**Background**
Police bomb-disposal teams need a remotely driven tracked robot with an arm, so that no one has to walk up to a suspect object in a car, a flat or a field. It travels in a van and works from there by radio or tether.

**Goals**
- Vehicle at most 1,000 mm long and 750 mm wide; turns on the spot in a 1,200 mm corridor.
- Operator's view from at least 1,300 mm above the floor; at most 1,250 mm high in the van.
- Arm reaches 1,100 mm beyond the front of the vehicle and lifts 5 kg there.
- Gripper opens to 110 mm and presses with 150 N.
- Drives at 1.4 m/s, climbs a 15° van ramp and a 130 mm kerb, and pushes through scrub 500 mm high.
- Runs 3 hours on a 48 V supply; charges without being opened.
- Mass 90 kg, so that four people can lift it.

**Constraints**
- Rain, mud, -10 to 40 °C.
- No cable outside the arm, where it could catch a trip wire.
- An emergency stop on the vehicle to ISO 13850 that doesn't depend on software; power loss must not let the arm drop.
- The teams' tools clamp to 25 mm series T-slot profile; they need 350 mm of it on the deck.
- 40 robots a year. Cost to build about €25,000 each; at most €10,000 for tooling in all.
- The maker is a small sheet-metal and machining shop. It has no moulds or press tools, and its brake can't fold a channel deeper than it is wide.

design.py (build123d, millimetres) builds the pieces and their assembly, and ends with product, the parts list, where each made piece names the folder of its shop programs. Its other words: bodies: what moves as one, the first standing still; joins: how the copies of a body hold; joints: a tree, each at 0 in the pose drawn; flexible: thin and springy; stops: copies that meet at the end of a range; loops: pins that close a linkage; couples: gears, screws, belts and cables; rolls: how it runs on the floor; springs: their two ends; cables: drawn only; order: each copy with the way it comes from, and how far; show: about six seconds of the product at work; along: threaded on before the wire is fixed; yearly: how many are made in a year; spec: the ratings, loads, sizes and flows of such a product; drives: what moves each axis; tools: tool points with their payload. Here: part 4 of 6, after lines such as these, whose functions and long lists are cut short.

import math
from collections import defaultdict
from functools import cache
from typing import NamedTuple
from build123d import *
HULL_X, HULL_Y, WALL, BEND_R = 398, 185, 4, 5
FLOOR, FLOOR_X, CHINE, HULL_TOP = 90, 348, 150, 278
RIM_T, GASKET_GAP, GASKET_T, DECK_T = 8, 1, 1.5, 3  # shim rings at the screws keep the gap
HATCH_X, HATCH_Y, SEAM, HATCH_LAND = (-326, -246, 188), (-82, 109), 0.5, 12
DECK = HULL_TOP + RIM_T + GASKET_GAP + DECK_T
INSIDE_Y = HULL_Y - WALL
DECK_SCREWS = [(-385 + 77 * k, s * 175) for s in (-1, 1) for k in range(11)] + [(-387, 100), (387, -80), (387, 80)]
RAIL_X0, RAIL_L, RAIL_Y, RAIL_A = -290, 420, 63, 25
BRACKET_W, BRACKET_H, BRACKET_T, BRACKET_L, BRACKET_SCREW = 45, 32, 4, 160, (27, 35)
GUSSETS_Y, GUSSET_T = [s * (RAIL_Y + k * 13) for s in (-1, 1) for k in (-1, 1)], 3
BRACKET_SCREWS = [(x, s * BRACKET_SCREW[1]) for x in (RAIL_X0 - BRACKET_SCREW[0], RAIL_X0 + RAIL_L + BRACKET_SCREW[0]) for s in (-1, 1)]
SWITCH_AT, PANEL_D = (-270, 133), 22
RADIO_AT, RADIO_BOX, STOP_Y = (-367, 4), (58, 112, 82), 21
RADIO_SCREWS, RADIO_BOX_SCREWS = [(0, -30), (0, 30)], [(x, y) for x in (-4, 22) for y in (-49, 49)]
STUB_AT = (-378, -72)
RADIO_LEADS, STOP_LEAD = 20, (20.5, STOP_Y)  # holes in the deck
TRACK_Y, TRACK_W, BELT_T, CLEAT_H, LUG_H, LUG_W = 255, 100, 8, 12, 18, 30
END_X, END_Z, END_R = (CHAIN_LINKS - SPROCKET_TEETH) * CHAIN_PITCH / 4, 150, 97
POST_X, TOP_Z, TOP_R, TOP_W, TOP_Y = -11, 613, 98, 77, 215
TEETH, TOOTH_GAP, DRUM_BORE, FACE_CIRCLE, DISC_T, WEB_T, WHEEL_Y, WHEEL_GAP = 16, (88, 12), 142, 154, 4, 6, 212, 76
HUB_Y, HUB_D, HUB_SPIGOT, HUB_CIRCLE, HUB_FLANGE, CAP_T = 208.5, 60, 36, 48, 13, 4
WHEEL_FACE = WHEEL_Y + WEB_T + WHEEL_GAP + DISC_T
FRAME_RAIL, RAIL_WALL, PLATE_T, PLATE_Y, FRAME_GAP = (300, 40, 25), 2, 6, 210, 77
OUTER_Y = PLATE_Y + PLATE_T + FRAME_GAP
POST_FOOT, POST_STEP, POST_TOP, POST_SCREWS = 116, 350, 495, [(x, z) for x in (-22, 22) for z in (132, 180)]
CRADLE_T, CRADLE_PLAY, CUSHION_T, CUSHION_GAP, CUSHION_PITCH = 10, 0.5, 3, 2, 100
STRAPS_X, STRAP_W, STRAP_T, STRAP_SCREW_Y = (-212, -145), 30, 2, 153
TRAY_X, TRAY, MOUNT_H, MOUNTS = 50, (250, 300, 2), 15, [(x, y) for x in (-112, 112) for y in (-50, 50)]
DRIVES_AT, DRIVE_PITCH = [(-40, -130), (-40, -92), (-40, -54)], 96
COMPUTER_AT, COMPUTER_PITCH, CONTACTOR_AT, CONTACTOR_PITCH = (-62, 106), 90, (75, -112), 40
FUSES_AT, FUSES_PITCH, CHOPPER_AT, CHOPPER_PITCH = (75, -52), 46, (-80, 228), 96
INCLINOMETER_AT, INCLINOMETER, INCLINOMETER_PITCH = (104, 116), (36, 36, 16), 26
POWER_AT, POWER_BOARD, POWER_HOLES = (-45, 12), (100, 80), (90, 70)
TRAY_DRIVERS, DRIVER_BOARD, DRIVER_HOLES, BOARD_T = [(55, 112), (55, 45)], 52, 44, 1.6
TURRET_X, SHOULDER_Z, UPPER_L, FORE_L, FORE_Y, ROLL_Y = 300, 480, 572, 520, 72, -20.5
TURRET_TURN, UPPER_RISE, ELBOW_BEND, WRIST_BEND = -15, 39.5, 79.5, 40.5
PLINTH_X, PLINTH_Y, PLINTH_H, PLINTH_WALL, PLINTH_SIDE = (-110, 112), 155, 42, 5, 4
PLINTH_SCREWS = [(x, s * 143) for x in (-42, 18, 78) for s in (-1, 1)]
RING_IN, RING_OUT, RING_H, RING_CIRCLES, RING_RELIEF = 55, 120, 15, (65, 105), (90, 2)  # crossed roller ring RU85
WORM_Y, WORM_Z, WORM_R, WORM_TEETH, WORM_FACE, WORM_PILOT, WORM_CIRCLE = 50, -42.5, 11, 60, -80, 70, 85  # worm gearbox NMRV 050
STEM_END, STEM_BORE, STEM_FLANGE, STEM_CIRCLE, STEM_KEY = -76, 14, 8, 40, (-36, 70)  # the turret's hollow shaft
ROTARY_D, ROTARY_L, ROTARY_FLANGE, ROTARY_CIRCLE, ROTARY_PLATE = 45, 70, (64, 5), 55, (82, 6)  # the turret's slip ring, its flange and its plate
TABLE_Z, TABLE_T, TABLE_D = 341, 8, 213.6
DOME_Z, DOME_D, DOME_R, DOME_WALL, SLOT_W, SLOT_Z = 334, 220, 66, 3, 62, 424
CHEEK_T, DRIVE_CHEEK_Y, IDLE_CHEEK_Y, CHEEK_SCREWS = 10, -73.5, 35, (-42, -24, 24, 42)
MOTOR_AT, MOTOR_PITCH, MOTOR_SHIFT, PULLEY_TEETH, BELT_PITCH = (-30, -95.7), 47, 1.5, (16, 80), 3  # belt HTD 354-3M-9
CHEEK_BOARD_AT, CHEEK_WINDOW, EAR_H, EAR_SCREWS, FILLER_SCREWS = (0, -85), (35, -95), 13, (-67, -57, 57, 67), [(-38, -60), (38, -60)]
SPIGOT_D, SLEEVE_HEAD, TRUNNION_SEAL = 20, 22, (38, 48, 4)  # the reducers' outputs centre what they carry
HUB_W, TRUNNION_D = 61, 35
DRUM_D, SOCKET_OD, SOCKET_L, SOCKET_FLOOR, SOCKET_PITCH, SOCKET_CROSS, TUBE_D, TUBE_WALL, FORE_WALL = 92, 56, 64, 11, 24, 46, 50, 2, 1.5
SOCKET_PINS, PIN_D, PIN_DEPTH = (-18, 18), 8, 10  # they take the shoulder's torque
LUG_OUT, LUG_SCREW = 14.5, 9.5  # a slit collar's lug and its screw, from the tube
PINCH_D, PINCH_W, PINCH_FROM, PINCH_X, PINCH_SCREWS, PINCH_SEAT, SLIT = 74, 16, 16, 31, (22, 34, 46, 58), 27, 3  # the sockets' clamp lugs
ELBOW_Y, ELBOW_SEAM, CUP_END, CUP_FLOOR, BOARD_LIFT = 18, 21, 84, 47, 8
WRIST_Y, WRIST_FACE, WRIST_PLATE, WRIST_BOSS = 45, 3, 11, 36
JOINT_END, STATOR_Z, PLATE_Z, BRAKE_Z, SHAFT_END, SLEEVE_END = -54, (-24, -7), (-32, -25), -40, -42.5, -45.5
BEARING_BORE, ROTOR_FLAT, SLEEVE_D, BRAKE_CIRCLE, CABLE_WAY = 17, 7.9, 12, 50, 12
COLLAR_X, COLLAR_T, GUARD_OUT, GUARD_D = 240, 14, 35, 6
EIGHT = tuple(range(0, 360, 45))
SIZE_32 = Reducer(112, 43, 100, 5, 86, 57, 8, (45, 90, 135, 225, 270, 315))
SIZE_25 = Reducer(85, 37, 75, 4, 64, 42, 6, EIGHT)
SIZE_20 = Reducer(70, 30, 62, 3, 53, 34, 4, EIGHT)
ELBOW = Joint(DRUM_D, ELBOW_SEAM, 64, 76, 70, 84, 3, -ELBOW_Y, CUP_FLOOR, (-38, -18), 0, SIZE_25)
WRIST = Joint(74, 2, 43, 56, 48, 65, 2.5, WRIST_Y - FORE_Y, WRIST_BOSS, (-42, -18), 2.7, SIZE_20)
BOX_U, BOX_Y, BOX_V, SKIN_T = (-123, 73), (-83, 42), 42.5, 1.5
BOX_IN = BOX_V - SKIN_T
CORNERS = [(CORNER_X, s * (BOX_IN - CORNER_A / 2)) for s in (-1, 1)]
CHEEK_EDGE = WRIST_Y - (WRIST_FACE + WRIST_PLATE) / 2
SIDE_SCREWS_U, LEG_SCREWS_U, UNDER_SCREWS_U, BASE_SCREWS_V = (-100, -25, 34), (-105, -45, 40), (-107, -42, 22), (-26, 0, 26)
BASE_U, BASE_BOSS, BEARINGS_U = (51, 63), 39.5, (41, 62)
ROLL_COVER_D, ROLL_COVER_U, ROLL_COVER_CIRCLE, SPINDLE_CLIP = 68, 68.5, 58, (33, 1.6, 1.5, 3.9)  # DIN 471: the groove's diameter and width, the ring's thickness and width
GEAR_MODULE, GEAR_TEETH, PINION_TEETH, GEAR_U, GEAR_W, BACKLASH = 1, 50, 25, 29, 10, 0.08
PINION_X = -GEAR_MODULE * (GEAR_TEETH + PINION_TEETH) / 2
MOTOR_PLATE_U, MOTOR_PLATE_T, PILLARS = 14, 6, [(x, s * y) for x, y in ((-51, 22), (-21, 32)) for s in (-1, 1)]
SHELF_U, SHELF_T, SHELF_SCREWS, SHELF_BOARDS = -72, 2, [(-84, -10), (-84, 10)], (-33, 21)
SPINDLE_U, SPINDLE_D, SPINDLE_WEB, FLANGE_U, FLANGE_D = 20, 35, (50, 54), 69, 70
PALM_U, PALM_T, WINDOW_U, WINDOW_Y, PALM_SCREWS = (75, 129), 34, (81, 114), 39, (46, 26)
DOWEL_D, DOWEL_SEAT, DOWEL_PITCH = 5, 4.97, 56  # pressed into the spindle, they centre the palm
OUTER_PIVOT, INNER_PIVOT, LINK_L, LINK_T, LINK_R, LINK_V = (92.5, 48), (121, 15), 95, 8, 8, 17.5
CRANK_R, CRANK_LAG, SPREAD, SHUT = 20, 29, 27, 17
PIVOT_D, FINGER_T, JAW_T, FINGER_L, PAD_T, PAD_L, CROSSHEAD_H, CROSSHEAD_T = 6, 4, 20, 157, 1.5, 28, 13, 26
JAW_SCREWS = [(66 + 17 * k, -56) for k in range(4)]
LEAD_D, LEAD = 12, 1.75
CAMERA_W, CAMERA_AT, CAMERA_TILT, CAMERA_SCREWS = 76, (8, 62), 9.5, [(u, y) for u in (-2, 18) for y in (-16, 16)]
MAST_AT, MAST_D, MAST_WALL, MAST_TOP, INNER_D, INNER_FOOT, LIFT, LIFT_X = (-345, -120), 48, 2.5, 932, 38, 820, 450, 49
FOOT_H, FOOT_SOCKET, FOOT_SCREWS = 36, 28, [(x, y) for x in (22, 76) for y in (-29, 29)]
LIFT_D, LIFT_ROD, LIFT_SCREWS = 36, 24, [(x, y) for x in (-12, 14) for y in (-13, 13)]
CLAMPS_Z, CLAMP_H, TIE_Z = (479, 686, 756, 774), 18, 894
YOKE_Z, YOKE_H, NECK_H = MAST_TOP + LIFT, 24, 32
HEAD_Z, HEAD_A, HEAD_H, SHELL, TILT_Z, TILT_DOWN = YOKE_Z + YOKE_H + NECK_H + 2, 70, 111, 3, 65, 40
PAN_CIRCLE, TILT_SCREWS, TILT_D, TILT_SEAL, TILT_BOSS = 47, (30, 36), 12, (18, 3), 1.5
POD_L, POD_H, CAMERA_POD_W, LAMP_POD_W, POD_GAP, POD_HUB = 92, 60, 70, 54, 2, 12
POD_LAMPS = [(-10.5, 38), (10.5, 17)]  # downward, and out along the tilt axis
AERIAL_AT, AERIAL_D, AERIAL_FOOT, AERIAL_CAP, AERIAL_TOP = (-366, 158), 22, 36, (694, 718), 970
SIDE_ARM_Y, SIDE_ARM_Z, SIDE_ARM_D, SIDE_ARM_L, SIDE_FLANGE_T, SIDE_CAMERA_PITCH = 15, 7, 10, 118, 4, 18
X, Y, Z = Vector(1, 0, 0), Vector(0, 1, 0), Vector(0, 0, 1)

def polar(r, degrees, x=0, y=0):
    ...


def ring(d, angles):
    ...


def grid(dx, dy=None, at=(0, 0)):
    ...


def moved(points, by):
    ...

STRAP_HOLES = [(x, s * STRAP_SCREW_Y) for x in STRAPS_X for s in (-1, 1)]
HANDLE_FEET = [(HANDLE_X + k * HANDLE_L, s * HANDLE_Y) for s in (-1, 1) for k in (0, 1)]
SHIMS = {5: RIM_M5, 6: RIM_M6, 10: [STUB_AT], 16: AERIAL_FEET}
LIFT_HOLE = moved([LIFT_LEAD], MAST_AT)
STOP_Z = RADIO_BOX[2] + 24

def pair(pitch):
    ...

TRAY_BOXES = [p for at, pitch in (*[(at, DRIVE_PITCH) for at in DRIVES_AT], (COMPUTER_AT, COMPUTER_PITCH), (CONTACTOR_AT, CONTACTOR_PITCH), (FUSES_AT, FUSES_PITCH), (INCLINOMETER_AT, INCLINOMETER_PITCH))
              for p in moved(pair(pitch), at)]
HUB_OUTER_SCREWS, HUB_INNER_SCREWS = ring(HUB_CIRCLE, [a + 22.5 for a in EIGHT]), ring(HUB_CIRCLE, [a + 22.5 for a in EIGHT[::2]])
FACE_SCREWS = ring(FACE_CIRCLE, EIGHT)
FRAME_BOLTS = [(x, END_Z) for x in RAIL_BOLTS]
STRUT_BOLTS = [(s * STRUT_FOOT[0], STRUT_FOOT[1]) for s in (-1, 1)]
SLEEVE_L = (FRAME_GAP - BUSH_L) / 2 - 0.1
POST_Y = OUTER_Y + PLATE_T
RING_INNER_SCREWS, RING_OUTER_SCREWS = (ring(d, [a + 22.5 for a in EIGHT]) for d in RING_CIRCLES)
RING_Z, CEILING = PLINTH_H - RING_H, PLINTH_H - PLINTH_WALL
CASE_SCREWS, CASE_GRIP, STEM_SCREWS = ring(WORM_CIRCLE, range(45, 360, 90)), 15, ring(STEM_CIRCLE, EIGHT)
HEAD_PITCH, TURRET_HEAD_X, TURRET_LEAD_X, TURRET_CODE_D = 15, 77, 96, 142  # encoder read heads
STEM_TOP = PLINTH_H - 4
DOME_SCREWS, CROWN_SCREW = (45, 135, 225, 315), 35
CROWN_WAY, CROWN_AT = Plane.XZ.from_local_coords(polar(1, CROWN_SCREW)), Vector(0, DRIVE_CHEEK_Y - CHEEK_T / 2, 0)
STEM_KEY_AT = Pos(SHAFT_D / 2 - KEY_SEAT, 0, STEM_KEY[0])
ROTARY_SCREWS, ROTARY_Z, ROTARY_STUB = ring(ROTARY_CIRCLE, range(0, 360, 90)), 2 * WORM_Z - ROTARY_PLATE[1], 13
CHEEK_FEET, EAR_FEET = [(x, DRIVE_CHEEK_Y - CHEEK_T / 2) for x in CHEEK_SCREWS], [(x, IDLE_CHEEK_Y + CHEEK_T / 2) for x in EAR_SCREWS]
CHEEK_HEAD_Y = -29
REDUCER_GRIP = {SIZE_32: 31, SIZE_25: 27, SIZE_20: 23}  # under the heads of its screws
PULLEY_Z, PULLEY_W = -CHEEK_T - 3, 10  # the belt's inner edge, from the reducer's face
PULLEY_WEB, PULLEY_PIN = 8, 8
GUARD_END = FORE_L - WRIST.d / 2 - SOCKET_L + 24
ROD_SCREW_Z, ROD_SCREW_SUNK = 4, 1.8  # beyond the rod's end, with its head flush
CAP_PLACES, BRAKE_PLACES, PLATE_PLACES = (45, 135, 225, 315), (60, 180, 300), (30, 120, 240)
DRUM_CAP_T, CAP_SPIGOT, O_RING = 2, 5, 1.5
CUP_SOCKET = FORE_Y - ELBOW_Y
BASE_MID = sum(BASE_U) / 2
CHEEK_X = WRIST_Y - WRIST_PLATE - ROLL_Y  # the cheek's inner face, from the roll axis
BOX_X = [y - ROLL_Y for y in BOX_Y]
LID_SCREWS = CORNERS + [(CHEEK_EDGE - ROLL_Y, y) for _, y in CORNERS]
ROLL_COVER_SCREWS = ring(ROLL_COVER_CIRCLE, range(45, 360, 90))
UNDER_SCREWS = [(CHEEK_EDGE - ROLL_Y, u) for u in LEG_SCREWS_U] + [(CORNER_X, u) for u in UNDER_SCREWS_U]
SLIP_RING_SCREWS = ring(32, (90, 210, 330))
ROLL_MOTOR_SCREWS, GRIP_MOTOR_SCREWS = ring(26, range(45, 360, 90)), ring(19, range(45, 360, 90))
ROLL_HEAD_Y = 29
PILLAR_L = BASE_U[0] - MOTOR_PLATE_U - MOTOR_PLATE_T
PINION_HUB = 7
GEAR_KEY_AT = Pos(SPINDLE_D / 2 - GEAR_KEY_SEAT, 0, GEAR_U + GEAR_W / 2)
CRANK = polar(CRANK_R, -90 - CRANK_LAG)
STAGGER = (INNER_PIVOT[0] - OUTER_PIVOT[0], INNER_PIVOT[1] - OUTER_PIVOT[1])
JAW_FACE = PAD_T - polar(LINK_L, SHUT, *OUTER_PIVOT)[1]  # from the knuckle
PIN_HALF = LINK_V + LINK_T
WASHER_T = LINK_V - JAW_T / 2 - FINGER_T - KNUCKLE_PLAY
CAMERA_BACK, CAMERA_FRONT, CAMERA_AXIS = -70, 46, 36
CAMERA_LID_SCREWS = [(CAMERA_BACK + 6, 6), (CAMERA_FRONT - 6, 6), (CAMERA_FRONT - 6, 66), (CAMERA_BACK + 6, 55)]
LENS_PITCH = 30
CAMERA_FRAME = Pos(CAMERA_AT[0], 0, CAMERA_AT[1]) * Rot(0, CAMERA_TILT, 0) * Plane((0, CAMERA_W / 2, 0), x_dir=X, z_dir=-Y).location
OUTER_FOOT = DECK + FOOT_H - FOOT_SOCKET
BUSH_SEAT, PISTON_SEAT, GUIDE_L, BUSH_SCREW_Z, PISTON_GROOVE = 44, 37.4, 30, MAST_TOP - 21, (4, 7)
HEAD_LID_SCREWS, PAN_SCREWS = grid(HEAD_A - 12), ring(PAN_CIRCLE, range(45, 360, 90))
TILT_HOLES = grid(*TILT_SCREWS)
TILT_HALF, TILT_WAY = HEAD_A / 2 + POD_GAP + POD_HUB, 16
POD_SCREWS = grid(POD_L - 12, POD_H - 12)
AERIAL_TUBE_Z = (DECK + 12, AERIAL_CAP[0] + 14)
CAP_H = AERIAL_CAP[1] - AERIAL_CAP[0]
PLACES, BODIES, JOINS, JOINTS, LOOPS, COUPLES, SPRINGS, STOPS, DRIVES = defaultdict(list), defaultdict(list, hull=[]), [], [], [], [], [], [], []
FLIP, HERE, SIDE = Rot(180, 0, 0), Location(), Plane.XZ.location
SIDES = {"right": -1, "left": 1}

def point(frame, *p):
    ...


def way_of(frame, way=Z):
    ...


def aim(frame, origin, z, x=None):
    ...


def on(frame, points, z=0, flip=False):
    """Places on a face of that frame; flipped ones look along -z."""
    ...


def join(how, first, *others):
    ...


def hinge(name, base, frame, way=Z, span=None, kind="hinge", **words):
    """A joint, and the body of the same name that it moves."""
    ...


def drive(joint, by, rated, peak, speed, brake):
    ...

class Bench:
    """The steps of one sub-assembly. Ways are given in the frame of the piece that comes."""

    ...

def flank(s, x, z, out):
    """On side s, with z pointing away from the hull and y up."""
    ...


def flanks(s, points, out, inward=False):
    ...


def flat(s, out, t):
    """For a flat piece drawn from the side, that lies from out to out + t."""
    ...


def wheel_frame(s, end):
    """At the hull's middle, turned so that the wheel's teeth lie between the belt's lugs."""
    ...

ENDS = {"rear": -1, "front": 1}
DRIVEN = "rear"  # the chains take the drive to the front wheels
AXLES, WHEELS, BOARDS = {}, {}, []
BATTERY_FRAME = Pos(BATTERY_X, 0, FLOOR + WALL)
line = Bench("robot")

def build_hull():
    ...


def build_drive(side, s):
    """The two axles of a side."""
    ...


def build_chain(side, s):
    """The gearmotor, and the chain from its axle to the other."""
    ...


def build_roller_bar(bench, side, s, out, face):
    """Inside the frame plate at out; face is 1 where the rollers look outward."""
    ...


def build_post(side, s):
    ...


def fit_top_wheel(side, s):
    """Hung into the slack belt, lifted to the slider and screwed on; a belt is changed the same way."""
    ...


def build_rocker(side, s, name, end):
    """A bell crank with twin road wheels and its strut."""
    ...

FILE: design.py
def build_track(side, s):
    b, inner = Bench(f"{side} track frame"), PLATE_Y + PLATE_T
    b.put("Frame plate", flat(s, OUTER_Y, PLATE_T))
    b.many("Frame spacer", flanks(s, FRAME_BOLTS + STRUT_BOLTS, inner), -Z)
    b.screws("Button", 8, 20, flanks(s, FRAME_BOLTS + STRUT_BOLTS, POST_Y))
    build_roller_bar(b, side, s, OUTER_Y, 1)
    b.take(build_post(side, s), HERE, s * Y, travel=120)
    b.screws("Button", 8, 20, flanks(s, moved(POST_SCREWS, (POST_X, 0)), OUTER_Y, True))
    sleeved = [FRAME_BOLTS[0], FRAME_BOLTS[-1], *STRUT_BOLTS]
    b.many("Spacer sleeve", flanks(s, sleeved, OUTER_Y - SLEEVE_L), -Z)
    for name, end in ENDS.items():
        b.take(build_rocker(side, s, name, end), HERE, -s * Y, travel=120)
    b.many("Spacer sleeve", flanks(s, sleeved, inner), -Z)
    back = Bench(f"{side} inner plate")
    back.put("Frame plate", flat(s, PLATE_Y, PLATE_T))
    build_roller_bar(back, side, s, PLATE_Y, -1)
    b.take(back, HERE, -s * Y)
    b.screws("Button", 8, 20, flanks(s, STRUT_BOLTS, PLATE_Y, True))
    rail = Bench(f"{side} frame rail")
    rail.put("Frame rail", flank(s, 0, END_Z, HULL_Y))
    rail.many("Rail sleeve", flanks(s, FRAME_BOLTS, HULL_Y), -Z)
    line.take(rail, HERE, s * Y)
    line.take(b, HERE, s * Y)
    line.screws("Button", 8, 50, flanks(s, FRAME_BOLTS, INSIDE_Y, True), travel=90)
    for name, end in ENDS.items():
        body, axle = f"{side} {name} wheel", wheel_frame(s, end)
        w = Bench(body, body)
        w.put("Wheel hub", axle * Pos(0, 0, HUB_Y))
        WHEELS[body] = w.put("End wheel", axle * Pos(0, 0, WHEEL_Y), -Z, travel=100)
        w.screws("Button", 5, 16, on(axle, HUB_INNER_SCREWS, WHEEL_Y, True))
        line.take(w, axle, travel=120)
    track = line.put("Track", Pos(0, s * TRACK_Y, 0) * SIDE, in_place="threaded")  # slack without the top wheel; its lugs slide into the open ends of the drums' teeth
    for name, end in ENDS.items():
        body, axle = f"{side} {name} wheel", wheel_frame(s, end)
        line.put("Wheel disc", axle * Pos(0, 0, WHEEL_FACE - DISC_T), Z, body)
        line.screws("Button", 4, 16, on(axle, FACE_SCREWS, WHEEL_FACE), body)
        line.put("Hub cap", axle * Pos(0, 0, WHEEL_FACE), Z, body)
        line.screws("Button", 5, 20, on(axle, HUB_OUTER_SCREWS, WHEEL_FACE + CAP_T), body)
        line.put("Washer M10", axle * Pos(0, 0, WHEEL_FACE + CAP_T), Z, body)
        line.screws("Button", 10, 20, [axle * Pos(0, 0, WHEEL_FACE + CAP_T + 2)], body)
    fit_top_wheel(side, s)
    for idler, name in [("top wheel", DRIVEN)] + [(f"{name} road wheel {k}", name) for name in ENDS for k in (1, 2)]:
        pulled = f"{side} {idler}", f"{side} {name} wheel"
        COUPLES.append({"follows": pulled[0], "drive": pulled[1], "between": [WHEELS[wheel] for wheel in pulled], "belt": track})
    STOPS.append({"joint": f"{side} tensioner", "at": 0, "between": [WHEELS[f"{side} top wheel"], track]})


def mount_board(bench, piece, frame, holes, body=None):
    BOARDS.append(frame * Pos(0, 0, BOARD_T))
    name = bench.put(piece, frame, Z, body, travel=40)
    bench.screws("Cap", 3, 6, on(frame, holes, BOARD_T), body)
    return name


TRAY_FRAME = Pos(TRAY_X, 0, FLOOR + WALL + MOUNT_H)


def build_electrics():
    """They go in last, through the hatch; the tray is screwed on from under the hull."""
    floor, b, top = Pos(0, 0, FLOOR), Bench("electronics"), TRAY[2]
    tray = b.put("Tray", TRAY_FRAME)
    posts = grid(*POWER_HOLES, POWER_AT) + [p for at in TRAY_DRIVERS for p in grid(DRIVER_HOLES, at=at)]
    join("press", tray, *b.many("Standoff M3x10", on(TRAY_FRAME, posts), -Z))
    b.many("Rubber mount", on(TRAY_FRAME, MOUNTS, -MOUNT_H), -Z)
    b.screws("Button", 5, 8, on(TRAY_FRAME, MOUNTS, top))
    b.many("Servo drive", on(TRAY_FRAME, DRIVES_AT, top))
    b.put("Computer", TRAY_FRAME * Pos(*COMPUTER_AT, top))
    b.put("Contactor", TRAY_FRAME * Pos(*CONTACTOR_AT, top))
    b.put("Fuse block", TRAY_FRAME * Pos(*FUSES_AT, top))
    b.put("Inclinometer", TRAY_FRAME * Pos(*INCLINOMETER_AT, top))
    b.screws("Button", 4, 10, on(TRAY_FRAME, TRAY_BOXES, 0, True))
    mount_board(b, "Power board", TRAY_FRAME * Pos(*POWER_AT, 10), grid(*POWER_HOLES))
    for at in TRAY_DRIVERS:
        mount_board(b, "Driver board", TRAY_FRAME * Pos(*at, 10), grid(DRIVER_HOLES))
    line.take(b, path=[[0, 0, CRADLE_T + 2], [-95, 0, 0], [0, 0, 220]])
    line.screws("Button", 5, 10, on(floor, moved(MOUNTS, (TRAY_X, 0)), 0, True))
    line.put("Battery", BATTERY_FRAME * Pos(0, 0, CUSHION_GAP), path=[[0, 0, CRADLE_T], [40, 0, 0], [0, 0, 220]])
    line.many("Battery strap", [floor * Pos(x, 0, WALL + CRADLE_T) * Rot(0, 0, 90) for x in STRAPS_X], travel=220)
    line.screws("Button", 5, 10, on(floor, STRAP_HOLES, WALL + CRADLE_T + STRAP_T))


HATCH_SCREWS = [(x, y) for x, y in DECK_SCREWS if HATCH_X[1] < x < HATCH_X[2]]


def build_deck():
    top, under, front, b = Pos(0, 0, DECK), Pos(0, 0, DECK - DECK_T), Bench("front deck"), Bench("rear deck")
    line.put("Gasket", rim := Pos(0, 0, HULL_TOP + RIM_T))
    for m, at in SHIMS.items():
        join("glue", "Rim-1", *line.many(f"Shim {m}", on(rim, at), travel=10))
    front.put("Front deck", under)
    front.many("Handle", on(top, HANDLE_FEET[::2]))
    front.screws("Cap", 6, 12, on(under, HANDLE_FEET, 0, True))
    line.take(front)
    deck = b.put("Rear deck", under)
    join("snap", deck, b.put("Cable bush 7", under * Pos(*RADIO_AT) * Pos(*STOP_LEAD) * FLIP), *b.many("Deck bush 12", on(under, LIFT_HOLE, 0, True)))
    b.put("Main switch", top * Pos(*SWITCH_AT))
    b.put("Panel nut M22", under * Pos(*SWITCH_AT) * FLIP)
    radio, box = top * Pos(*RADIO_AT), Bench("radio box")
    b.put("Radio", radio * Rot(0, 0, 90))
    b.screws("Button", 4, 10, on(radio, RADIO_SCREWS, -DECK_T, True))
    box.put("Radio box", radio)
    box.put("Stop button", radio * Pos(0, STOP_Y, STOP_Z))
    box.put("Panel nut M22", radio * Pos(0, STOP_Y, STOP_Z - SHELL) * FLIP, travel=110)
    b.take(box)
    b.many("Tapping screw", on(radio, RADIO_BOX_SCREWS, -DECK_T, True))
    line.take(b)
    line.screws("Button", 5, 12, on(top, [p for p in DECK_SCREWS if p not in HATCH_SCREWS]))
    line.put("Stub antenna", top * Pos(*STUB_AT), travel=20)


def close_hatch():
    top, rails, over_the_track = Pos(0, 0, DECK), Bench("rails"), [[0, 0, 500], [0, 650, 0]]
    line.put("Hatch", top * Pos(0, 0, -DECK_T), path=over_the_track)
    line.screws("Button", 5, 12, on(top, HATCH_SCREWS))
    rails.many("Deck rail", [aim(top, (RAIL_X0, s * RAIL_Y, RAIL_A / 2), X, Y) for s in (-1, 1)])
    for name, place in zip(ENDS, (top * Pos(RAIL_X0, 0) * Rot(0, 0, 180), top * Pos(RAIL_X0 + RAIL_L, 0))):
        b = Bench(f"{name} rail bracket")
        join("weld", b.put("Rail bracket", place), *b.many("Bracket gusset", [place * Pos(0, y + GUSSET_T / 2) * SIDE for y in GUSSETS_Y], X))
        rails.take(b, place, X)
        rails.screws("Button", 6, 16, [aim(place, (BRACKET_T, s * RAIL_Y, RAIL_A / 2), X) for s in (-1, 1)])
    line.take(rails, path=over_the_track)
    line.screws("Button", 5, 16, on(top, BRACKET_SCREWS, BRACKET_T), travel=150)


def build_antenna(side, s):
    b, foot = Bench(f"{side} antenna post"), Pos(AERIAL_AT[0], s * AERIAL_AT[1], 0) * Rot(0, 0, 90 - 90 * s)
    base = line.put("Antenna foot", foot * Pos(0, 0, DECK), travel=20)
    post, cap = b.put("Antenna post", foot * Pos(0, 0, AERIAL_TUBE_Z[0])), foot * Pos(0, 0, AERIAL_CAP[0])
    join("glue", post, base, top := b.put("Post cap", cap))
    b.unit(cap * Pos(0, 0, CAP_H), Z, ("Antenna base", "hull"), ("Antenna whip", "hull", cap * Pos(0, 0, CAP_H + 26)))
    join("glue", top, b.put("Side arm", arm := aim(cap, (0, SIDE_ARM_Y, SIDE_ARM_Z), Y, Z)))
    b.put("Side camera", aim(arm, (0, 0, SIDE_ARM_L), -Z, s * X), -Z)
    b.screws("Button", 3, 8, on(arm, pair(SIDE_CAMERA_PITCH), SIDE_ARM_L - SIDE_FLANGE_T, True))
    line.take(b)


def fit_camera(bench, piece, face):
    """Slides in from the shell's open side, behind its window."""
    bench.put(piece, face, Y)
    bench.screws("Button", 3, 8, on(face, grid(LENS_PITCH), SHELL))


def fit_lid(bench, name, place, screws):
    bench.put(name + " gasket", place * Pos(0, 0, -GASKET_GAP))
    bench.put(name + " lid", place)
    bench.many("Tapping screw", on(place, screws, SKIN_T), travel=15)


MAST_FRAME = Pos(*MAST_AT, 0)
HEAD_FRAME = MAST_FRAME * Pos(0, 0, HEAD_Z)


def build_mast():
    b, lift = Bench("mast"), MAST_FRAME * Pos(LIFT_X, 0, 0)
    foot = b.put("Mast foot", MAST_FRAME * Pos(0, 0, DECK))
    join("press", foot, b.put("Mast seal", MAST_FRAME * Pos(0, 0, DECK + 1), -Z))
    actuator = b.unit(lift * Pos(0, 0, DECK + FOOT_H), Z, ("Lift actuator", "hull"), ("Lift rod", "mast lift", lift * Pos(0, 0, MAST_TOP)))
    b.screws("Cap", 5, 30, on(lift, LIFT_SCREWS, DECK + 14, True))
    join("glue", foot, outer := b.put("Mast tube", MAST_FRAME * Pos(0, 0, OUTER_FOOT)))
    line.take(b)
    line.screws("Cap", 5, 40, on(MAST_FRAME, FOOT_SCREWS, DECK + FOOT_H - 7))
    for z in CLAMPS_Z:
        join("clamp", outer, line.put("Mast clamp", MAST_FRAME * Pos(0, 0, z), travel=YOKE_Z + 20 - z))
        line.screws("Cap", 4, 16, [aim(MAST_FRAME, (-MAST_D / 2 - LUG_SCREW, -PINCH_W / 2, z + CLAMP_H / 2), -Y)])
    join("tie", outer, line.put("Mast tie", MAST_FRAME * Pos(0, 0, TIE_Z), in_place="tied"))
    b = Bench("lift tube", "mast lift")
    join("snap", inner := b.put("Lift tube", MAST_FRAME * Pos(0, 0, INNER_FOOT)), b.put("Mast piston", MAST_FRAME * Pos(0, 0, INNER_FOOT), -Z))
    line.take(b, travel=130)
    join("press", outer, line.put("Mast bush", MAST_FRAME * Pos(0, 0, MAST_TOP), travel=LIFT + 70))
    line.screws("Button", 3, 4, [aim(MAST_FRAME, (0, s * MAST_D / 2, BUSH_SCREW_Z), s * Y) for s in (-1, 1)])
    yoke = line.put("Mast yoke", MAST_FRAME * Pos(0, 0, YOKE_Z), Z, "mast lift")
    line.screws("Set", 6, 12, [aim(MAST_FRAME, (-INNER_D / 2 - 12, 0, YOKE_Z + YOKE_H / 2), -X)], "mast lift")
    line.screws("Button", 8, 25, [lift * Pos(0, 0, YOKE_Z + YOKE_H)], "mast lift")
    join("glue", inner, line.put("Mast neck", neck := MAST_FRAME * Pos(0, 0, YOKE_Z + YOKE_H), Z, "mast lift"))
    b, axis = Bench("head", "pan"), aim(HEAD_FRAME, (0, 0, TILT_Z), Y, X)
    box = b.put("Head box", HEAD_FRAME)
    join("press", box, *b.many("Tilt seal", [axis * turn * Pos(0, 0, HEAD_A / 2 + TILT_BOSS - TILT_SEAL[1]) for turn in (HERE, FLIP)], travel=10))
    pan = b.unit(HEAD_FRAME * Pos(0, 0, SHELL), Z, ("Pan servo", "pan"), ("Pan output", "mast lift"), travel=150)
    b.screws("Button", 3, 8, on(HEAD_FRAME, PAN_SCREWS, 0, True))
    tilt = b.unit(axis * Pos(0, 0, SHELL - HEAD_A / 2), -Y, ("Tilt servo", "pan"), ("Tilt output", "tilt"))
    b.screws("Button", 3, 8, on(axis, TILT_HOLES, -HEAD_A / 2, True))
    b.put("Tilt shaft", axis * Rot(0, 0, TILT_DOWN) * Pos(0, 0, -TILT_HALF), Z, "tilt", travel=110)
    b.screws("Set", 4, 4, [aim(axis, (0, -TILT_D / 2 - 4, 0), -Y)], "tilt", travel=60)
    fit_lid(b, "Head", HEAD_FRAME * Pos(0, 0, HEAD_H), HEAD_LID_SCREWS)
    for piece, s, width in (("Camera pod", -1, CAMERA_POD_W), ("Lamp pod", 1, LAMP_POD_W)):
        p, place = Bench(piece, "tilt"), aim(HEAD_FRAME, (0, s * (HEAD_A / 2 + POD_GAP), TILT_Z), s * Y, X) * Rot(0, 0, s * TILT_DOWN)
        case = p.put(piece, place)
        if piece == "Camera pod":
            fit_camera(p, "Zoom camera", aim(place, (POD_L / 2 - SHELL, 0, width - 22), X, Y))
        else:
            join("glue", case, *p.many("Head lamp", [aim(place, (POD_L / 2, y, z), X) for y, z in POD_LAMPS]))
        fit_lid(p, "Pod", place * Pos(0, 0, width), POD_SCREWS)
        b.take(p, place)
        b.screws("Cap", 3, 8, [aim(place, (-11.5, 0, POD_HUB / 2), -X)], "tilt", travel=45)
    line.take(b)
    line.screws("Set", 5, 12, [aim(neck, (-TILT_D / 2 - 12, 0, NECK_H - 10), -X)], "mast lift")
    hinge("mast lift", "hull", MAST_FRAME * Pos(0, 0, MAST_TOP - 20), Z, [-LIFT, 0], "slide")
    hinge("pan", "mast lift", HEAD_FRAME, Z, [-170, 170])
    hinge("tilt", "pan", axis, Z, [-60 - TILT_DOWN, 60 - TILT_DOWN])
    STOPS.extend([{"joint": "mast lift", "at": 0, "between": actuator}, {"joint": "mast lift", "at": -LIFT, "between": [yoke, actuator[0]]}])
    drive("mast lift", actuator, 300, 500, 20, False)  # its screw locks itself
    drive("pan", pan, 2, 4, 45, False)
    drive("tilt", tilt, 2, 4, 45, False)


# The arm's frames: x runs along each link, y along the pitch axes.
PLINTH = Pos(TURRET_X, 0, DECK)
TURRET = Pos(TURRET_X, 0, SHOULDER_Z) * Rot(0, 0, TURRET_TURN)
UPPER = TURRET * Rot(0, -UPPER_RISE, 0)
FORE = UPPER * Pos(UPPER_L, 0, 0) * Rot(0, ELBOW_BEND, 0)
HAND = FORE * Pos(FORE_L, ROLL_Y, 0) * Rot(0, WRIST_BEND, 0)
ROLL = aim(HAND, (0, 0, 0), X, Y)
ELBOW_IN, ELBOW_OUT = aim(UPPER, (UPPER_L, ELBOW_Y, 0), Y, -X), aim(FORE, (0, ELBOW_Y, 0), Y, X)
WRIST_IN, WRIST_OUT = aim(FORE, (FORE_L, WRIST_Y, 0), -Y, -X), aim(HAND, (0, WRIST_Y - ROLL_Y, 0), -Y, X)


def fasten_reducer(bench, size, fixed, base, body, rotor, length, flexspline, generator):
    bench.screws("Cap", size.screw, length, on(fixed, ring(size.circle, EIGHT), REDUCER_GRIP[size]), base)
    hinge(rotor, base, fixed)
    COUPLES.append({"follows": rotor, "drive": body, "ratio": -160, "between": [generator, flexspline], "unit": True})


def fit_socket(bench, piece, drum, d, z, body, heads=-1):
    """Returns the socket, and the places of its locating screw and of its clamp screws."""
    name = bench.put(piece, place := aim(drum, (0, 0, z), X, -heads * Y), Z, body)
    if piece == "Shoulder socket":
        join("press", name, *bench.many("Spring pin 8x20", on(place, [(0, y) for y in SOCKET_PINS], d / 2 - PIN_DEPTH + 0.5), Z, body))
    bench.many("Cap screw M6x20", on(place, grid(SOCKET_PITCH), d / 2 + SOCKET_FLOOR), Z, body)
    return name, aim(place, (-SOCKET_OD / 2, 0, d / 2 + SOCKET_CROSS), -X), [aim(place, (PINCH_X, heads * PINCH_W / 2, d / 2 + k), heads * Y) for k in PINCH_SCREWS]


WORM_AXIS = aim(PLINTH, (0, WORM_Y, WORM_Z), X, Y)
TABLE = TURRET * Pos(0, 0, TABLE_Z - SHOULDER_Z)
DRIVE_CHEEK = aim(TURRET, (0, DRIVE_CHEEK_Y, 0), -Y, X)


def build_plinth():
    """Worm gearbox, roller ring, and the turntable with its shaft and the drive cheek."""
    base, b, turning = Bench("plinth"), Bench("turntable", "turret"), PLINTH * Rot(0, 0, TURRET_TURN)
    plinth = base.put("Plinth", PLINTH)
    gears = base.unit(PLINTH, -Z, ("Worm case", "hull"), ("Worm", "worm", WORM_AXIS), ("Worm wheel", "turret", turning * Pos(0, 0, WORM_Z)))
    base.screws("Cap", 8, 25, on(PLINTH, CASE_SCREWS, CASE_GRIP), travel=60)
    base.unit(PLINTH * Pos(0, 0, RING_Z), Z, ("Roller ring outer", "hull"), ("Roller ring inner", "turret", turning * Pos(0, 0, RING_Z)))
    base.screws("Cap", 5, 20, on(PLINTH, RING_OUTER_SCREWS, PLINTH_H - 5))
    base.put("Read head", head := PLINTH * Pos(TURRET_HEAD_X, 0, PLINTH_H))
    base.screws("Cap", 2.5, 12, on(head * Rot(0, 0, 90), pair(HEAD_PITCH), 6))
    join("snap", plinth, base.put("Plinth grommet", PLINTH * Pos(TURRET_LEAD_X, 0, CEILING) * FLIP, travel=50))
    turntable = b.put("Turntable", TABLE)
    join("press", turntable, b.put("Turret seal", TABLE, -Z))
    join("glue", turntable, b.put("Code ring 142", TABLE * Pos(0, 0, -6), -Z))
    shaft = b.put("Turret shaft", turning, -Z)
    b.screws("Cap", 5, 20, on(turning, STEM_SCREWS, STEM_TOP - STEM_FLANGE, True))
    join("press", shaft, b.put("Key 8x7x70", turning * STEM_KEY_AT, X))
    c = Bench("drive cheek", "turret")
    join("press", c.put("Drive cheek", DRIVE_CHEEK), c.bearing("3001", DRIVE_CHEEK, -Z, "shoulder input", "turret")[1])
    b.take(c)
    b.screws("Button", 6, 20, on(TABLE, CHEEK_FEET, 3.5, True))
    base.take(b, travel=130)
    base.screws("Cap", 5, 30, on(TABLE, RING_INNER_SCREWS, TABLE_T), "turret")
    base.put("Slip ring plate", under := PLINTH * Pos(0, 0, ROTARY_Z), -Z)
    base.screws("Button", 8, 16, on(under, CASE_SCREWS, 0, True))
    base.unit(under, -Z, ("Turret slip ring", "hull"), ("Turret slip ring rotor", "turret", turning * Pos(0, 0, ROTARY_Z)))
    base.screws("Cap", 4, 10, on(under, ROTARY_SCREWS, -ROTARY_FLANGE[1], True))
    hinge("turret", "hull", PLINTH * Pos(0, 0, RING_Z + RING_H / 2), Z, [-150 - TURRET_TURN, 150 - TURRET_TURN])
    hinge("worm", "hull", WORM_AXIS)
    COUPLES.append({"follows": "worm", "drive": "turret", "ratio": WORM_TEETH, "between": gears[1:], "unit": True})
    return base

def build_turret():
    b, cheek = build_plinth(), DRIVE_CHEEK
    b.body = "turret"
    fixed, hub, idle = aim(TURRET, (0, DRIVE_CHEEK_Y, 0), Y, X), aim(UPPER, (0, 0, 0), Y, X), aim(TURRET, (0, IDLE_CHEEK_Y + CHEEK_T, 0), -Y, X)
    hinge("shoulder", "turret", TURRET, -Y, [-10 - UPPER_RISE, 170 - UPPER_RISE])
    parts = b.unit(fixed, Z, ("Reducer 32 housing", "turret"), ("Reducer 32 flexspline", "shoulder", hub * Pos(0, 0, DRIVE_CHEEK_Y)), ("Reducer 32 wave generator", "shoulder input"))
    fasten_reducer(b, SIZE_32, fixed, "turret", "shoulder", "shoulder input", 40, *parts[1:])
    b.put("Input collar", cheek * Pos(0, 0, 12), Z, "shoulder input")
    trunnion = b.put("Shoulder hub", hub, Z, "shoulder")
    b.many("Cap screw M8x25", on(hub, ring(SIZE_32.out_circle, SIZE_32.out_places), 15 - HUB_W / 2), Z, "shoulder")
    m, face = Bench("shoulder motor", "shoulder motor"), cheek * Pos(*MOTOR_AT)
    shoulder = m.unit(face, -Z, ("Shoulder motor", "turret"), ("Shoulder motor shaft", "shoulder motor"))
    join("press", small := m.put("Motor pulley", face), m.put("Spring pin 3x16", aim(face, (-8, 0, PULLEY_PIN), X), travel=20))
    b.take(m, face, -Z, travel=40)
    b.screws("Button", 4, 16, on(face, grid(MOTOR_PITCH), CHEEK_T))
    belt = b.put("Shoulder belt", cheek * Pos(0, 0, 0.5 - PULLEY_Z), in_place="threaded")  # looped over the small pulley's flange before the large one slides in
    large = b.put("Input pulley", place := cheek * Pos(0, 0, PULLEY_W - PULLEY_Z), Z, "shoulder input")
    b.screws("Set", 5, 8, [aim(place, (5 + 8, 0, -PULLEY_WEB / 2), X)], "shoulder input", travel=45)
    hinge("shoulder motor", "turret", face, -Z)
    COUPLES.append({"follows": "shoulder motor", "drive": "shoulder input", "between": [small, large], "belt": belt})
    c = Bench("idle cheek", "turret")  # it finds its place on the trunnion before it is screwed down
    join("press", c.put("Idle cheek", idle), c.bearing("6807", idle * Pos(0, 0, CHEEK_T - 7), Z, "shoulder", "turret")[1])
    join("press", c.put("Slot filler", TURRET, -Y), c.put("Trunnion seal", idle * Pos(0, 0, CHEEK_T + 0.2)))
    c.many("Filler screw", on(idle, FILLER_SCREWS, 0, True), travel=25)
    b.take(c, idle, -Z, travel=100)
    b.screws("Cap", 5, 20, on(TABLE, EAR_FEET, TABLE_T + EAR_H))
    join("glue", trunnion, b.put("Code ring 46", hub * Pos(0, 0, IDLE_CHEEK_Y + CHEEK_T + 1), Z, "shoulder"))
    b.put("Read head", head := idle * Pos(0, CHEEK_HEAD_Y) * FLIP * Rot(0, 0, 90))
    b.screws("Cap", 2.5, 12, on(head * Rot(0, 0, 90), pair(HEAD_PITCH), 6))
    b.many("Board spacer M3x8", on(board := idle * Pos(*CHEEK_BOARD_AT) * FLIP, grid(DRIVER_HOLES)), travel=10)
    mount_board(b, "Driver board", board * Pos(0, 0, BOARD_LIFT), grid(DRIVER_HOLES))
    b.put("Turret cover", TURRET, travel=230)
    b.screws("Button", 4, 10, [aim(TABLE, (*polar(DOME_D / 2, a), TABLE_T / 2), polar(1, a)) for a in DOME_SCREWS])
    b.screws("Button", 4, 16, [aim(TURRET, CROWN_AT + CROWN_WAY * DOME_R, CROWN_WAY)])
    line.take(b, travel=180)
    line.screws("Cap", 6, 50, on(PLINTH, PLINTH_SCREWS, PLINTH_H - 7))
    motor = line.unit(face := WORM_AXIS * Pos(0, 0, WORM_FACE), -Z, ("Turret motor", "hull"), ("Turret motor shaft", "worm"), path=[[-110, 0, 0], [0, 0, 120]])
    line.many("Cap screw M4x16", on(face, grid(MOTOR_PITCH), -6, True), path=[[-150, 0, 0], [0, 0, 120]])
    drive("turret", motor, 70, 100, 20, True)
    drive("shoulder", shoulder, 151, 261, 15, True)  # the reducer's mean and starting limits; stretched, 5 kg ask 150 N m, and the load chart lets them start only in creep
    return fit_socket(line, "Shoulder socket", hub, DRUM_D, 0, "shoulder", 1)


def build_joint(name, j, n, fixed, output, base, length):
    """Motor, brake, encoder and reducer in their housing. Code rings and brake disc sit in medium retaining compound, which a puller frees."""
    b, rotor, title = Bench(name, base), name + " rotor", name.capitalize()
    housing = b.put(title + " housing", fixed)
    front = b.bearing("6803", fixed * Pos(0, 0, STATOR_Z[1]), -Z, rotor, base)
    stator = b.put(title + " stator", fixed, -Z)
    join("glue", housing, stator)
    r = Bench(rotor, rotor)
    join("glue", shaft := r.put("Rotor shaft", fixed), magnets := r.put(title + " rotor", fixed))
    b.take(r, fixed, -Z)
    back = b.bearing("6803", fixed * Pos(0, 0, PLATE_Z[0] + 1), -Z, rotor, base)
    join("press", shaft, front[0], back[0])
    b.put(title + " bearing plate", fixed, -Z)
    b.screws("Cap", j.screw, 10 if j.sunk else 12, on(fixed, ring(j.plate_circle, PLATE_PLACES), PLATE_Z[0] + j.sunk, True))
    join("glue", shaft, b.unit(fixed, -Z, ("Brake", base), ("Brake disc", rotor))[1])
    b.put("Joint encoder", fixed, -Z)
    b.screws("Cap", 2.5, 16, on(fixed, ring(BRAKE_CIRCLE, BRAKE_PLACES), BRAKE_Z - 2, True))
    join("glue", shaft, b.put("Rotor code ring", fixed * Pos(0, 0, SHAFT_END), -Z, rotor))
    hinge(name, base, fixed * Pos(0, 0, j.reducer.length - 6), Z if j is ELBOW else -Z, [-150 - ELBOW_BEND, 150 - ELBOW_BEND] if j is ELBOW else [-135 - WRIST_BEND, 135 - WRIST_BEND])
    join("press", shaft, generator := b.put(f"Reducer {n} wave generator", fixed, Z, rotor))  # it is supplied loose; the shaft's other end stands on the anvil
    g = Bench(name + " reducer", base)  # a tube in the flexspline's empty cup backs the output flange while the sleeve is pressed in
    _, flexspline = g.unit(fixed, Z, (f"Reducer {n} housing", base), (f"Reducer {n} flexspline", name, output))
    join("press", flexspline, sleeve := g.put(title + " sleeve", output, Z, name, travel=110))
    b.take(g, fixed, travel=110)
    fasten_reducer(b, j.reducer, fixed, base, name, rotor, length, flexspline, generator)
    join("glue", sleeve, b.put("Output code ring", output * Pos(0, 0, SLEEVE_END), -Z, name))
    fit_cap(b, title, j, fixed * Pos(0, 0, JOINT_END) * FLIP, base)
    return b, [stator, magnets]


def fit_cap(b, title, j, place, body):
    c = Bench(f"{title} cap on {body}", body)
    c.put(title + " cap", place)
    c.put(title + " O-ring", place * Pos(0, 0, -2.55), in_place="threaded")  # stretched over the spigot
    b.take(c, place)
    b.screws("Button", j.screw, 8, on(place, ring(j.cap_circle, CAP_PLACES), DRUM_CAP_T), body)


def build_gripper():
    b, (head_u, _) = Bench("gripper", "wrist roll"), polar(CRANK_R, SPREAD - CRANK_LAG - 90, *OUTER_PIVOT)
    palm = b.put("Palm", HAND)
    head = b.put("Crosshead", HAND * Pos(head_u, 0, 0), Z, "grip")
    g = Bench("lead screw", "lead screw")
    join("press", screw := g.put("Lead screw", ROLL), g.bearing("7001", ROLL * Pos(0, 0, PALM_U[0] - 8), Z, "lead screw", "wrist roll")[0])
    b.take(g, ROLL, -Z)
    g, face = Bench("spindle", "wrist roll"), ROLL * Pos(0, 0, SPINDLE_WEB[0])
    spindle = g.put("Roll spindle", ROLL)
    motor = g.unit(face, -Z, ("Grip motor", "wrist roll"), ("Grip motor shaft", "lead screw"))
    g.screws("Cap", 2.5, 10, on(ROLL, GRIP_MOTOR_SCREWS, SPINDLE_WEB[1]))
    g.put("Thrust washer", ROLL * Pos(0, 0, SPINDLE_WEB[1]))
    join("press", spindle, *g.many("Dowel 5x10", on(ROLL, pair(DOWEL_PITCH), FLANGE_U + 0.5)))
    b.take(g, ROLL, -Z)
    for y, v in grid(*PALM_SCREWS):  # laid in through the window
        b.put("Cap screw M4x12", ROLL * Pos(y, v, WINDOW_U[0]), path=[way_of(ROLL, 13 * Z), way_of(ROLL, 2 * v * Y)])
    hinge("wrist roll", "wrist", ROLL * Pos(0, 0, BASE_U[0]))
    travel = [polar(CRANK_R, SHUT - CRANK_LAG - 90, *OUTER_PIVOT)[0] - head_u, WINDOW_U[1] - CROSSHEAD_H / 2 - head_u]
    hinge("grip", "wrist roll", HAND * Pos(head_u, 0, 0), X, travel, "slide")
    hinge("lead screw", "wrist roll", ROLL * Pos(0, 0, PALM_U[0] - 4))
    COUPLES.append({"follows": "lead screw", "drive": "grip", "ratio": -360 / LEAD, "between": [screw, head]})
    pads = []
    for side, s in SIDES.items():
        half, outer, inner, finger = HAND * (FLIP if s < 0 else HERE), f"{side} outer link", f"{side} inner link", f"{side} finger"
        links = {outer: half * Pos(*OUTER_PIVOT) * Rot(0, 0, SPREAD), inner: half * Pos(*INNER_PIVOT) * Rot(0, 0, SPREAD)}
        knuckle, eyes = half * Pos(*polar(LINK_L, SPREAD, *OUTER_PIVOT)), [(0, 0), STAGGER]
        f = Bench(finger, finger)
        jaw = f.put("Jaw", knuckle)
        f.put("Finger plate", knuckle * Pos(0, 0, -JAW_T / 2 - FINGER_T), -Z)
        f.many("Finger spacer", on(knuckle, eyes, -JAW_T / 2))
        f.put("Finger plate", knuckle * Pos(0, 0, JAW_T / 2))
        f.many("Jaw screw", on(knuckle, JAW_SCREWS, JAW_T / 2 + FINGER_T) + on(knuckle, JAW_SCREWS, -JAW_T / 2 - FINGER_T, True), travel=16)
        pads.append(f.put("Jaw pad", aim(knuckle, (FINGER_L - PAD_L, JAW_FACE, 0), -Y, X)))
        join("glue", jaw, pads[-1])
        for body, place in links.items():
            b.put("Outer link" if body == outer else "Inner link", place * Pos(0, 0, -PIN_HALF), -Z, body)
        b.many("Finger washer", on(knuckle, eyes, -JAW_T / 2 - FINGER_T - WASHER_T), Z, finger)
        b.take(f, knuckle)
        b.many("Finger washer", on(knuckle, eyes, JAW_T / 2 + FINGER_T), Z, finger)
        for body, place in links.items():
            b.put("Outer link" if body == outer else "Inner link", place * Pos(0, 0, LINK_V), Z, body)
            pins = [(0, 0), (LINK_L, 0)] + [CRANK] * (body == outer)
            b.many("Link pin", on(place, pins), -Z, body)
            b.many("E-clip", on(place * Pos(0, 0, PIN_HALF), pins[1:2]) + [p * Rot(0, 0, 90) for p in on(place * Pos(0, 0, PIN_HALF), pins[:1] + pins[2:])], -X, body, travel=8)
            hinge(body, "wrist roll", place, Z, [SHUT - SPREAD - 1, 52])
        hinge(finger, outer, knuckle, Z, [-52, SPREAD - SHUT + 1])
        LOOPS.append({"between": [finger, inner], "at": point(knuckle, *STAGGER, 0), "axis": way_of(half)})
        LOOPS.append({"between": ["grip", outer], "type": "slot", "at": point(links[outer], *CRANK, 0), "axis": way_of(half), "along": way_of(half, Y)})
    STOPS.extend([{"joint": "grip", "at": travel[0], "between": pads}, {"joint": "grip", "at": travel[1], "between": [head, palm]}])
    drive("grip", motor, 1900, 2800, 3, False)  # 200 N at the pads ask 2.6 of the gearmotor's 3.9 N m; the greased screw locks itself
    return b, spindle


def build_roll():
    b = Bench("roll unit", "wrist")
    base = b.put("Wrist base", ROLL)
    rings = b.bearing("6807 pair", ROLL * Pos(0, 0, BEARINGS_U[0]), Z, "wrist roll", "wrist")
    join("press", base, rings[1])
    join("press", b.put("Roll cover", ROLL), b.put("Trunnion seal", ROLL * Pos(0, 0, ROLL_COVER_U - TRUNNION_SEAL[2])))
    b.screws("Flat", 3, 12, on(ROLL, ROLL_COVER_SCREWS, ROLL_COVER_U))
    gripper, spindle = build_gripper()
    b.take(gripper, ROLL, travel=130)
    join("press", spindle, b.put("Key 4x4x10", ROLL * GEAR_KEY_AT, X, "wrist roll", travel=10))
    join("press", spindle, wheel := b.put("Roll gear", ROLL * Pos(0, 0, GEAR_U), -Z, "wrist roll", travel=100))
    b.put("Circlip 35", ROLL * Pos(0, 0, GEAR_U) * FLIP, Z, "wrist roll", travel=100)
    join("glue", spindle, b.put("Code ring 46", ROLL * Pos(0, 0, GEAR_U - 6), -Z, "wrist roll", travel=100))
    b.many("Pillar", on(ROLL, PILLARS, BASE_U[0] - PILLAR_L), -Z)
    m, under, axis = Bench("roll motor", "wrist"), MOTOR_PLATE_U + MOTOR_PLATE_T, ROLL * Pos(PINION_X, 0) * Rot(0, 0, 180)
    m.put("Motor plate", ROLL * Pos(0, 0, MOTOR_PLATE_U))
    motor = m.unit(axis * Pos(0, 0, MOTOR_PLATE_U), -Z, ("Roll motor", "wrist"), ("Roll motor shaft", "roll pinion"))
    m.screws("Cap", 3, 12, on(axis, ROLL_MOTOR_SCREWS, under))
    pinion = m.put("Roll pinion", axis * Pos(0, 0, GEAR_U), Z, "roll pinion")
    join("press", pinion, m.put("Spring pin 3x16", aim(axis, (-8, 0, GEAR_U - PINION_HUB / 2), X), Z, "roll pinion", travel=20))
    m.put("Read head", head := ROLL * Pos(0, ROLL_HEAD_Y, under) * Rot(0, 0, 90))
    m.screws("Cap", 2.5, 12, on(head * Rot(0, 0, 90), pair(HEAD_PITCH), 6))
    b.take(m, ROLL, -Z, travel=100)
    b.screws("Cap", 4, 45, on(ROLL, PILLARS, MOTOR_PLATE_U, True))
    hinge("roll pinion", "wrist", axis * Pos(0, 0, MOTOR_PLATE_U))
    COUPLES.append({"follows": "roll pinion", "drive": "wrist roll", "ratio": -GEAR_TEETH / PINION_TEETH, "between": [pinion, wheel]})
    drive("wrist roll", motor, 10, 15, 60, True)  # 30 W at 2500 rpm through 125:1 and 2:1 give about 17 N m, at an efficiency of 0.6
    return b


def build_wrist():
    b, motor = build_joint("wrist", WRIST, 20, WRIST_IN, WRIST_OUT, "elbow", 30)
    cheek = b.put("Wrist cheek", WRIST_OUT, Z, "wrist")
    b.screws("Button", 4, 16, on(WRIST_OUT, ring(SIZE_20.out_circle, EIGHT), WRIST_BOSS), "wrist")
    b.take(build_roll(), ROLL, Z, travel=150)
    b.screws("Flat", 5, 20, on(WRIST_OUT, [(BASE_MID, v) for v in BASE_SCREWS_V], WRIST_FACE, True), "wrist")
    s, shelf = Bench("shelf", "wrist"), ROLL * Pos(0, 0, SHELF_U)
    join("press", s.put("Wrist shelf", ROLL), *s.many("Standoff M3x18", on(shelf, [q for x in SHELF_BOARDS for q in grid(DRIVER_HOLES, at=(x, 0))], 0, True), -Z))
    s.unit(shelf, Z, ("Slip ring", "wrist"), ("Slip ring rotor", "wrist roll"))
    s.screws("Cap", 3, 6, on(shelf, SLIP_RING_SCREWS, 2.5))
    for x in SHELF_BOARDS:
        mount_board(s, "Driver board", shelf * Pos(x, 0, -18) * FLIP, grid(DRIVER_HOLES))
    b.take(s, ROLL, -Z)
    b.screws("Button", 4, 10, [aim(ROLL, (CHEEK_X - SHELF_T, v, u), -X) for u, v in SHELF_SCREWS], "wrist")
    c, camera = Bench("wrist cover", "wrist"), HAND * CAMERA_FRAME
    c.put("Camera housing", HAND)
    fit_camera(c, "Wrist camera", aim(camera, (CAMERA_FRONT - SHELL, CAMERA_AXIS, CAMERA_W / 2), X, Y))
    fit_lid(c, "Camera", camera * Pos(0, 0, CAMERA_W - SKIN_T), CAMERA_LID_SCREWS)
    cover = c.put("Wrist cover", ROLL, -Y)
    posts = c.many("Corner post", on(ROLL, CORNERS), X, travel=130)
    join("snap", cover, c.put("Cover bush 6", aim(ROLL, (0, BOX_IN, CAMERA_AT[0]), -Y), travel=10))
    c.many("Tapping screw", [aim(HAND, (u, y, BOX_IN), -Z) for u, y in CAMERA_SCREWS], travel=15)
    c.screws("Button", 3, 8, [aim(ROLL, (BOX_X[0], v, u), -X) for u in SIDE_SCREWS_U for _, v in CORNERS])
    b.take(c, ROLL, -X, travel=140)
    b.screws("Button", 3, 8, [aim(ROLL, (CHEEK_EDGE - ROLL_Y, BOX_V, u), Y) for u in LEG_SCREWS_U], "wrist")
    b.screws("Cap", 3, 20, on(ROLL, CORNERS, BASE_U[1]), "wrist")
    b.put("Wrist floor", under := aim(ROLL, (0, -BOX_IN, 0), -Y, X), Z, "wrist")
    b.screws("Button", 3, 8, on(under, UNDER_SCREWS, SKIN_T), "wrist")
    b.put("Wrist gasket", ROLL * Pos(0, 0, BOX_U[0] - GASKET_T), -Z, "wrist")
    for carrier, shim in zip((*posts, cheek, cheek), b.many("Shim 3", on(ROLL, LID_SCREWS, BOX_U[0], True), Z, "wrist", travel=10)):
        join("glue", carrier, shim)
    b.put("Wrist lid", lid := ROLL * Pos(0, 0, BOX_U[0] - GASKET_GAP - SKIN_T), -Z, "wrist")
    b.screws("Button", 3, 8, on(lid, LID_SCREWS, 0, True), "wrist")
    drive("wrist", motor, 30, 64, 30, True)
    return b, fit_socket(b, "Wrist socket", WRIST_IN, WRIST.d, WRIST.socket_z, "elbow")


def clamp_tube(pipe, body, *sockets):
    for name, locating, pinching in sockets:
        join("clamp", pipe, name)
        line.screws("Button", 4, 6, [locating], body)
        line.screws("Cap", 4, 16, pinching, body)


def build_arm():
    shoulder = build_turret()
    b, motor = build_joint("elbow", ELBOW, 25, ELBOW_IN, ELBOW_OUT, "shoulder", 35)
    b.put("Elbow cup", ELBOW_OUT, Z, "elbow")
    b.screws("Button", 6, 20, on(ELBOW_OUT, ring(SIZE_25.out_circle, EIGHT), CUP_FLOOR), "elbow")
    b.many("Board spacer M3x8", on(ELBOW_OUT, grid(DRIVER_HOLES), CUP_FLOOR), Z, "elbow")
    mount_board(b, "Driver board", ELBOW_OUT * Pos(0, 0, CUP_FLOOR + BOARD_LIFT), grid(DRIVER_HOLES), "elbow")
    fit_cap(b, "Elbow", ELBOW, ELBOW_OUT * Pos(0, 0, CUP_END), "elbow")
    sockets = [fit_socket(b, "Tube socket", ELBOW_IN, DRUM_D, ELBOW.socket_z, "shoulder"), fit_socket(b, "Tube socket", ELBOW_OUT, DRUM_D, CUP_SOCKET, "elbow")]
    drive("elbow", motor, 75, 123, 20, True)  # stretched, 5 kg ask 71 N m, and 7 more to reach speed in 0.3 s
    along = aim(FORE, (0, FORE_Y, 0), X, Z)
    upper = line.put("Upper arm tube", aim(UPPER, (DRUM_D / 2 + SOCKET_FLOOR, 0, 0), X, Z), Z, "shoulder")
    line.take(b, UPPER, X)
    clamp_tube(upper, "shoulder", shoulder, sockets[0])
    fore = line.put("Forearm tube", along * Pos(0, 0, DRUM_D / 2 + SOCKET_FLOOR) * Rot(0, 0, 180), Z, "elbow")
    collar = line.put("Forearm collar", along * Pos(0, 0, COLLAR_X), Z, "elbow", travel=FORE_L - COLLAR_X)
    line.screws("Bright", 4, 16, [aim(along, (TUBE_D / 2 + LUG_SCREW, PINCH_W / 2, COLLAR_X + COLLAR_T / 2), Y)], "elbow")
    join("clamp", fore, collar)
    b, wrist = build_wrist()
    line.take(b, FORE, X)
    clamp_tube(fore, "elbow", sockets[1], wrist)
    join("glue", wrist[0], end := line.put("Rod block", along * Pos(0, 0, GUARD_END), -Y, "elbow"))
    line.screws("Button", 3, 14, [aim(along, (0, ROD_SCREW_SUNK - GUARD_OUT - 6, GUARD_END + ROD_SCREW_Z), -Y)], "elbow")
    join("glue", line.put("Guard rod", along * Pos(0, -GUARD_OUT, COLLAR_X), -Z, "elbow", travel=GUARD_END - COLLAR_X + 5), collar, end)


build_hull()
for stage in (build_drive, build_chain, build_track):
    for side_name, side_sign in SIDES.items():
        stage(side_name, side_sign)
build_deck()
build_mast()
for side_name, side_sign in SIDES.items():
    build_antenna(side_name, side_sign)
build_arm()
build_electrics()
close_hatch()


# ================================================================ cables
CABLES = []
ELBOW_DRIVER, WRIST_DRIVER, ROLL_DRIVER, GRIP_DRIVER, POWER, TURRET_DRIVER, LIFT_DRIVER = BOARDS
RED, MINUS, ORANGE, GREY, BLUE = "#b3261e rubber", "black rubber", "#d9741a rubber", "#8a8d91 rubber", "#2f66b3 rubber"  # supply, its return, motor, signal, video and radio


def via(body, frame, *points):
    return [(body, (frame * Pos(*p)).position) for p in points]


def hull(*points):
    return via("hull", HERE, *points)
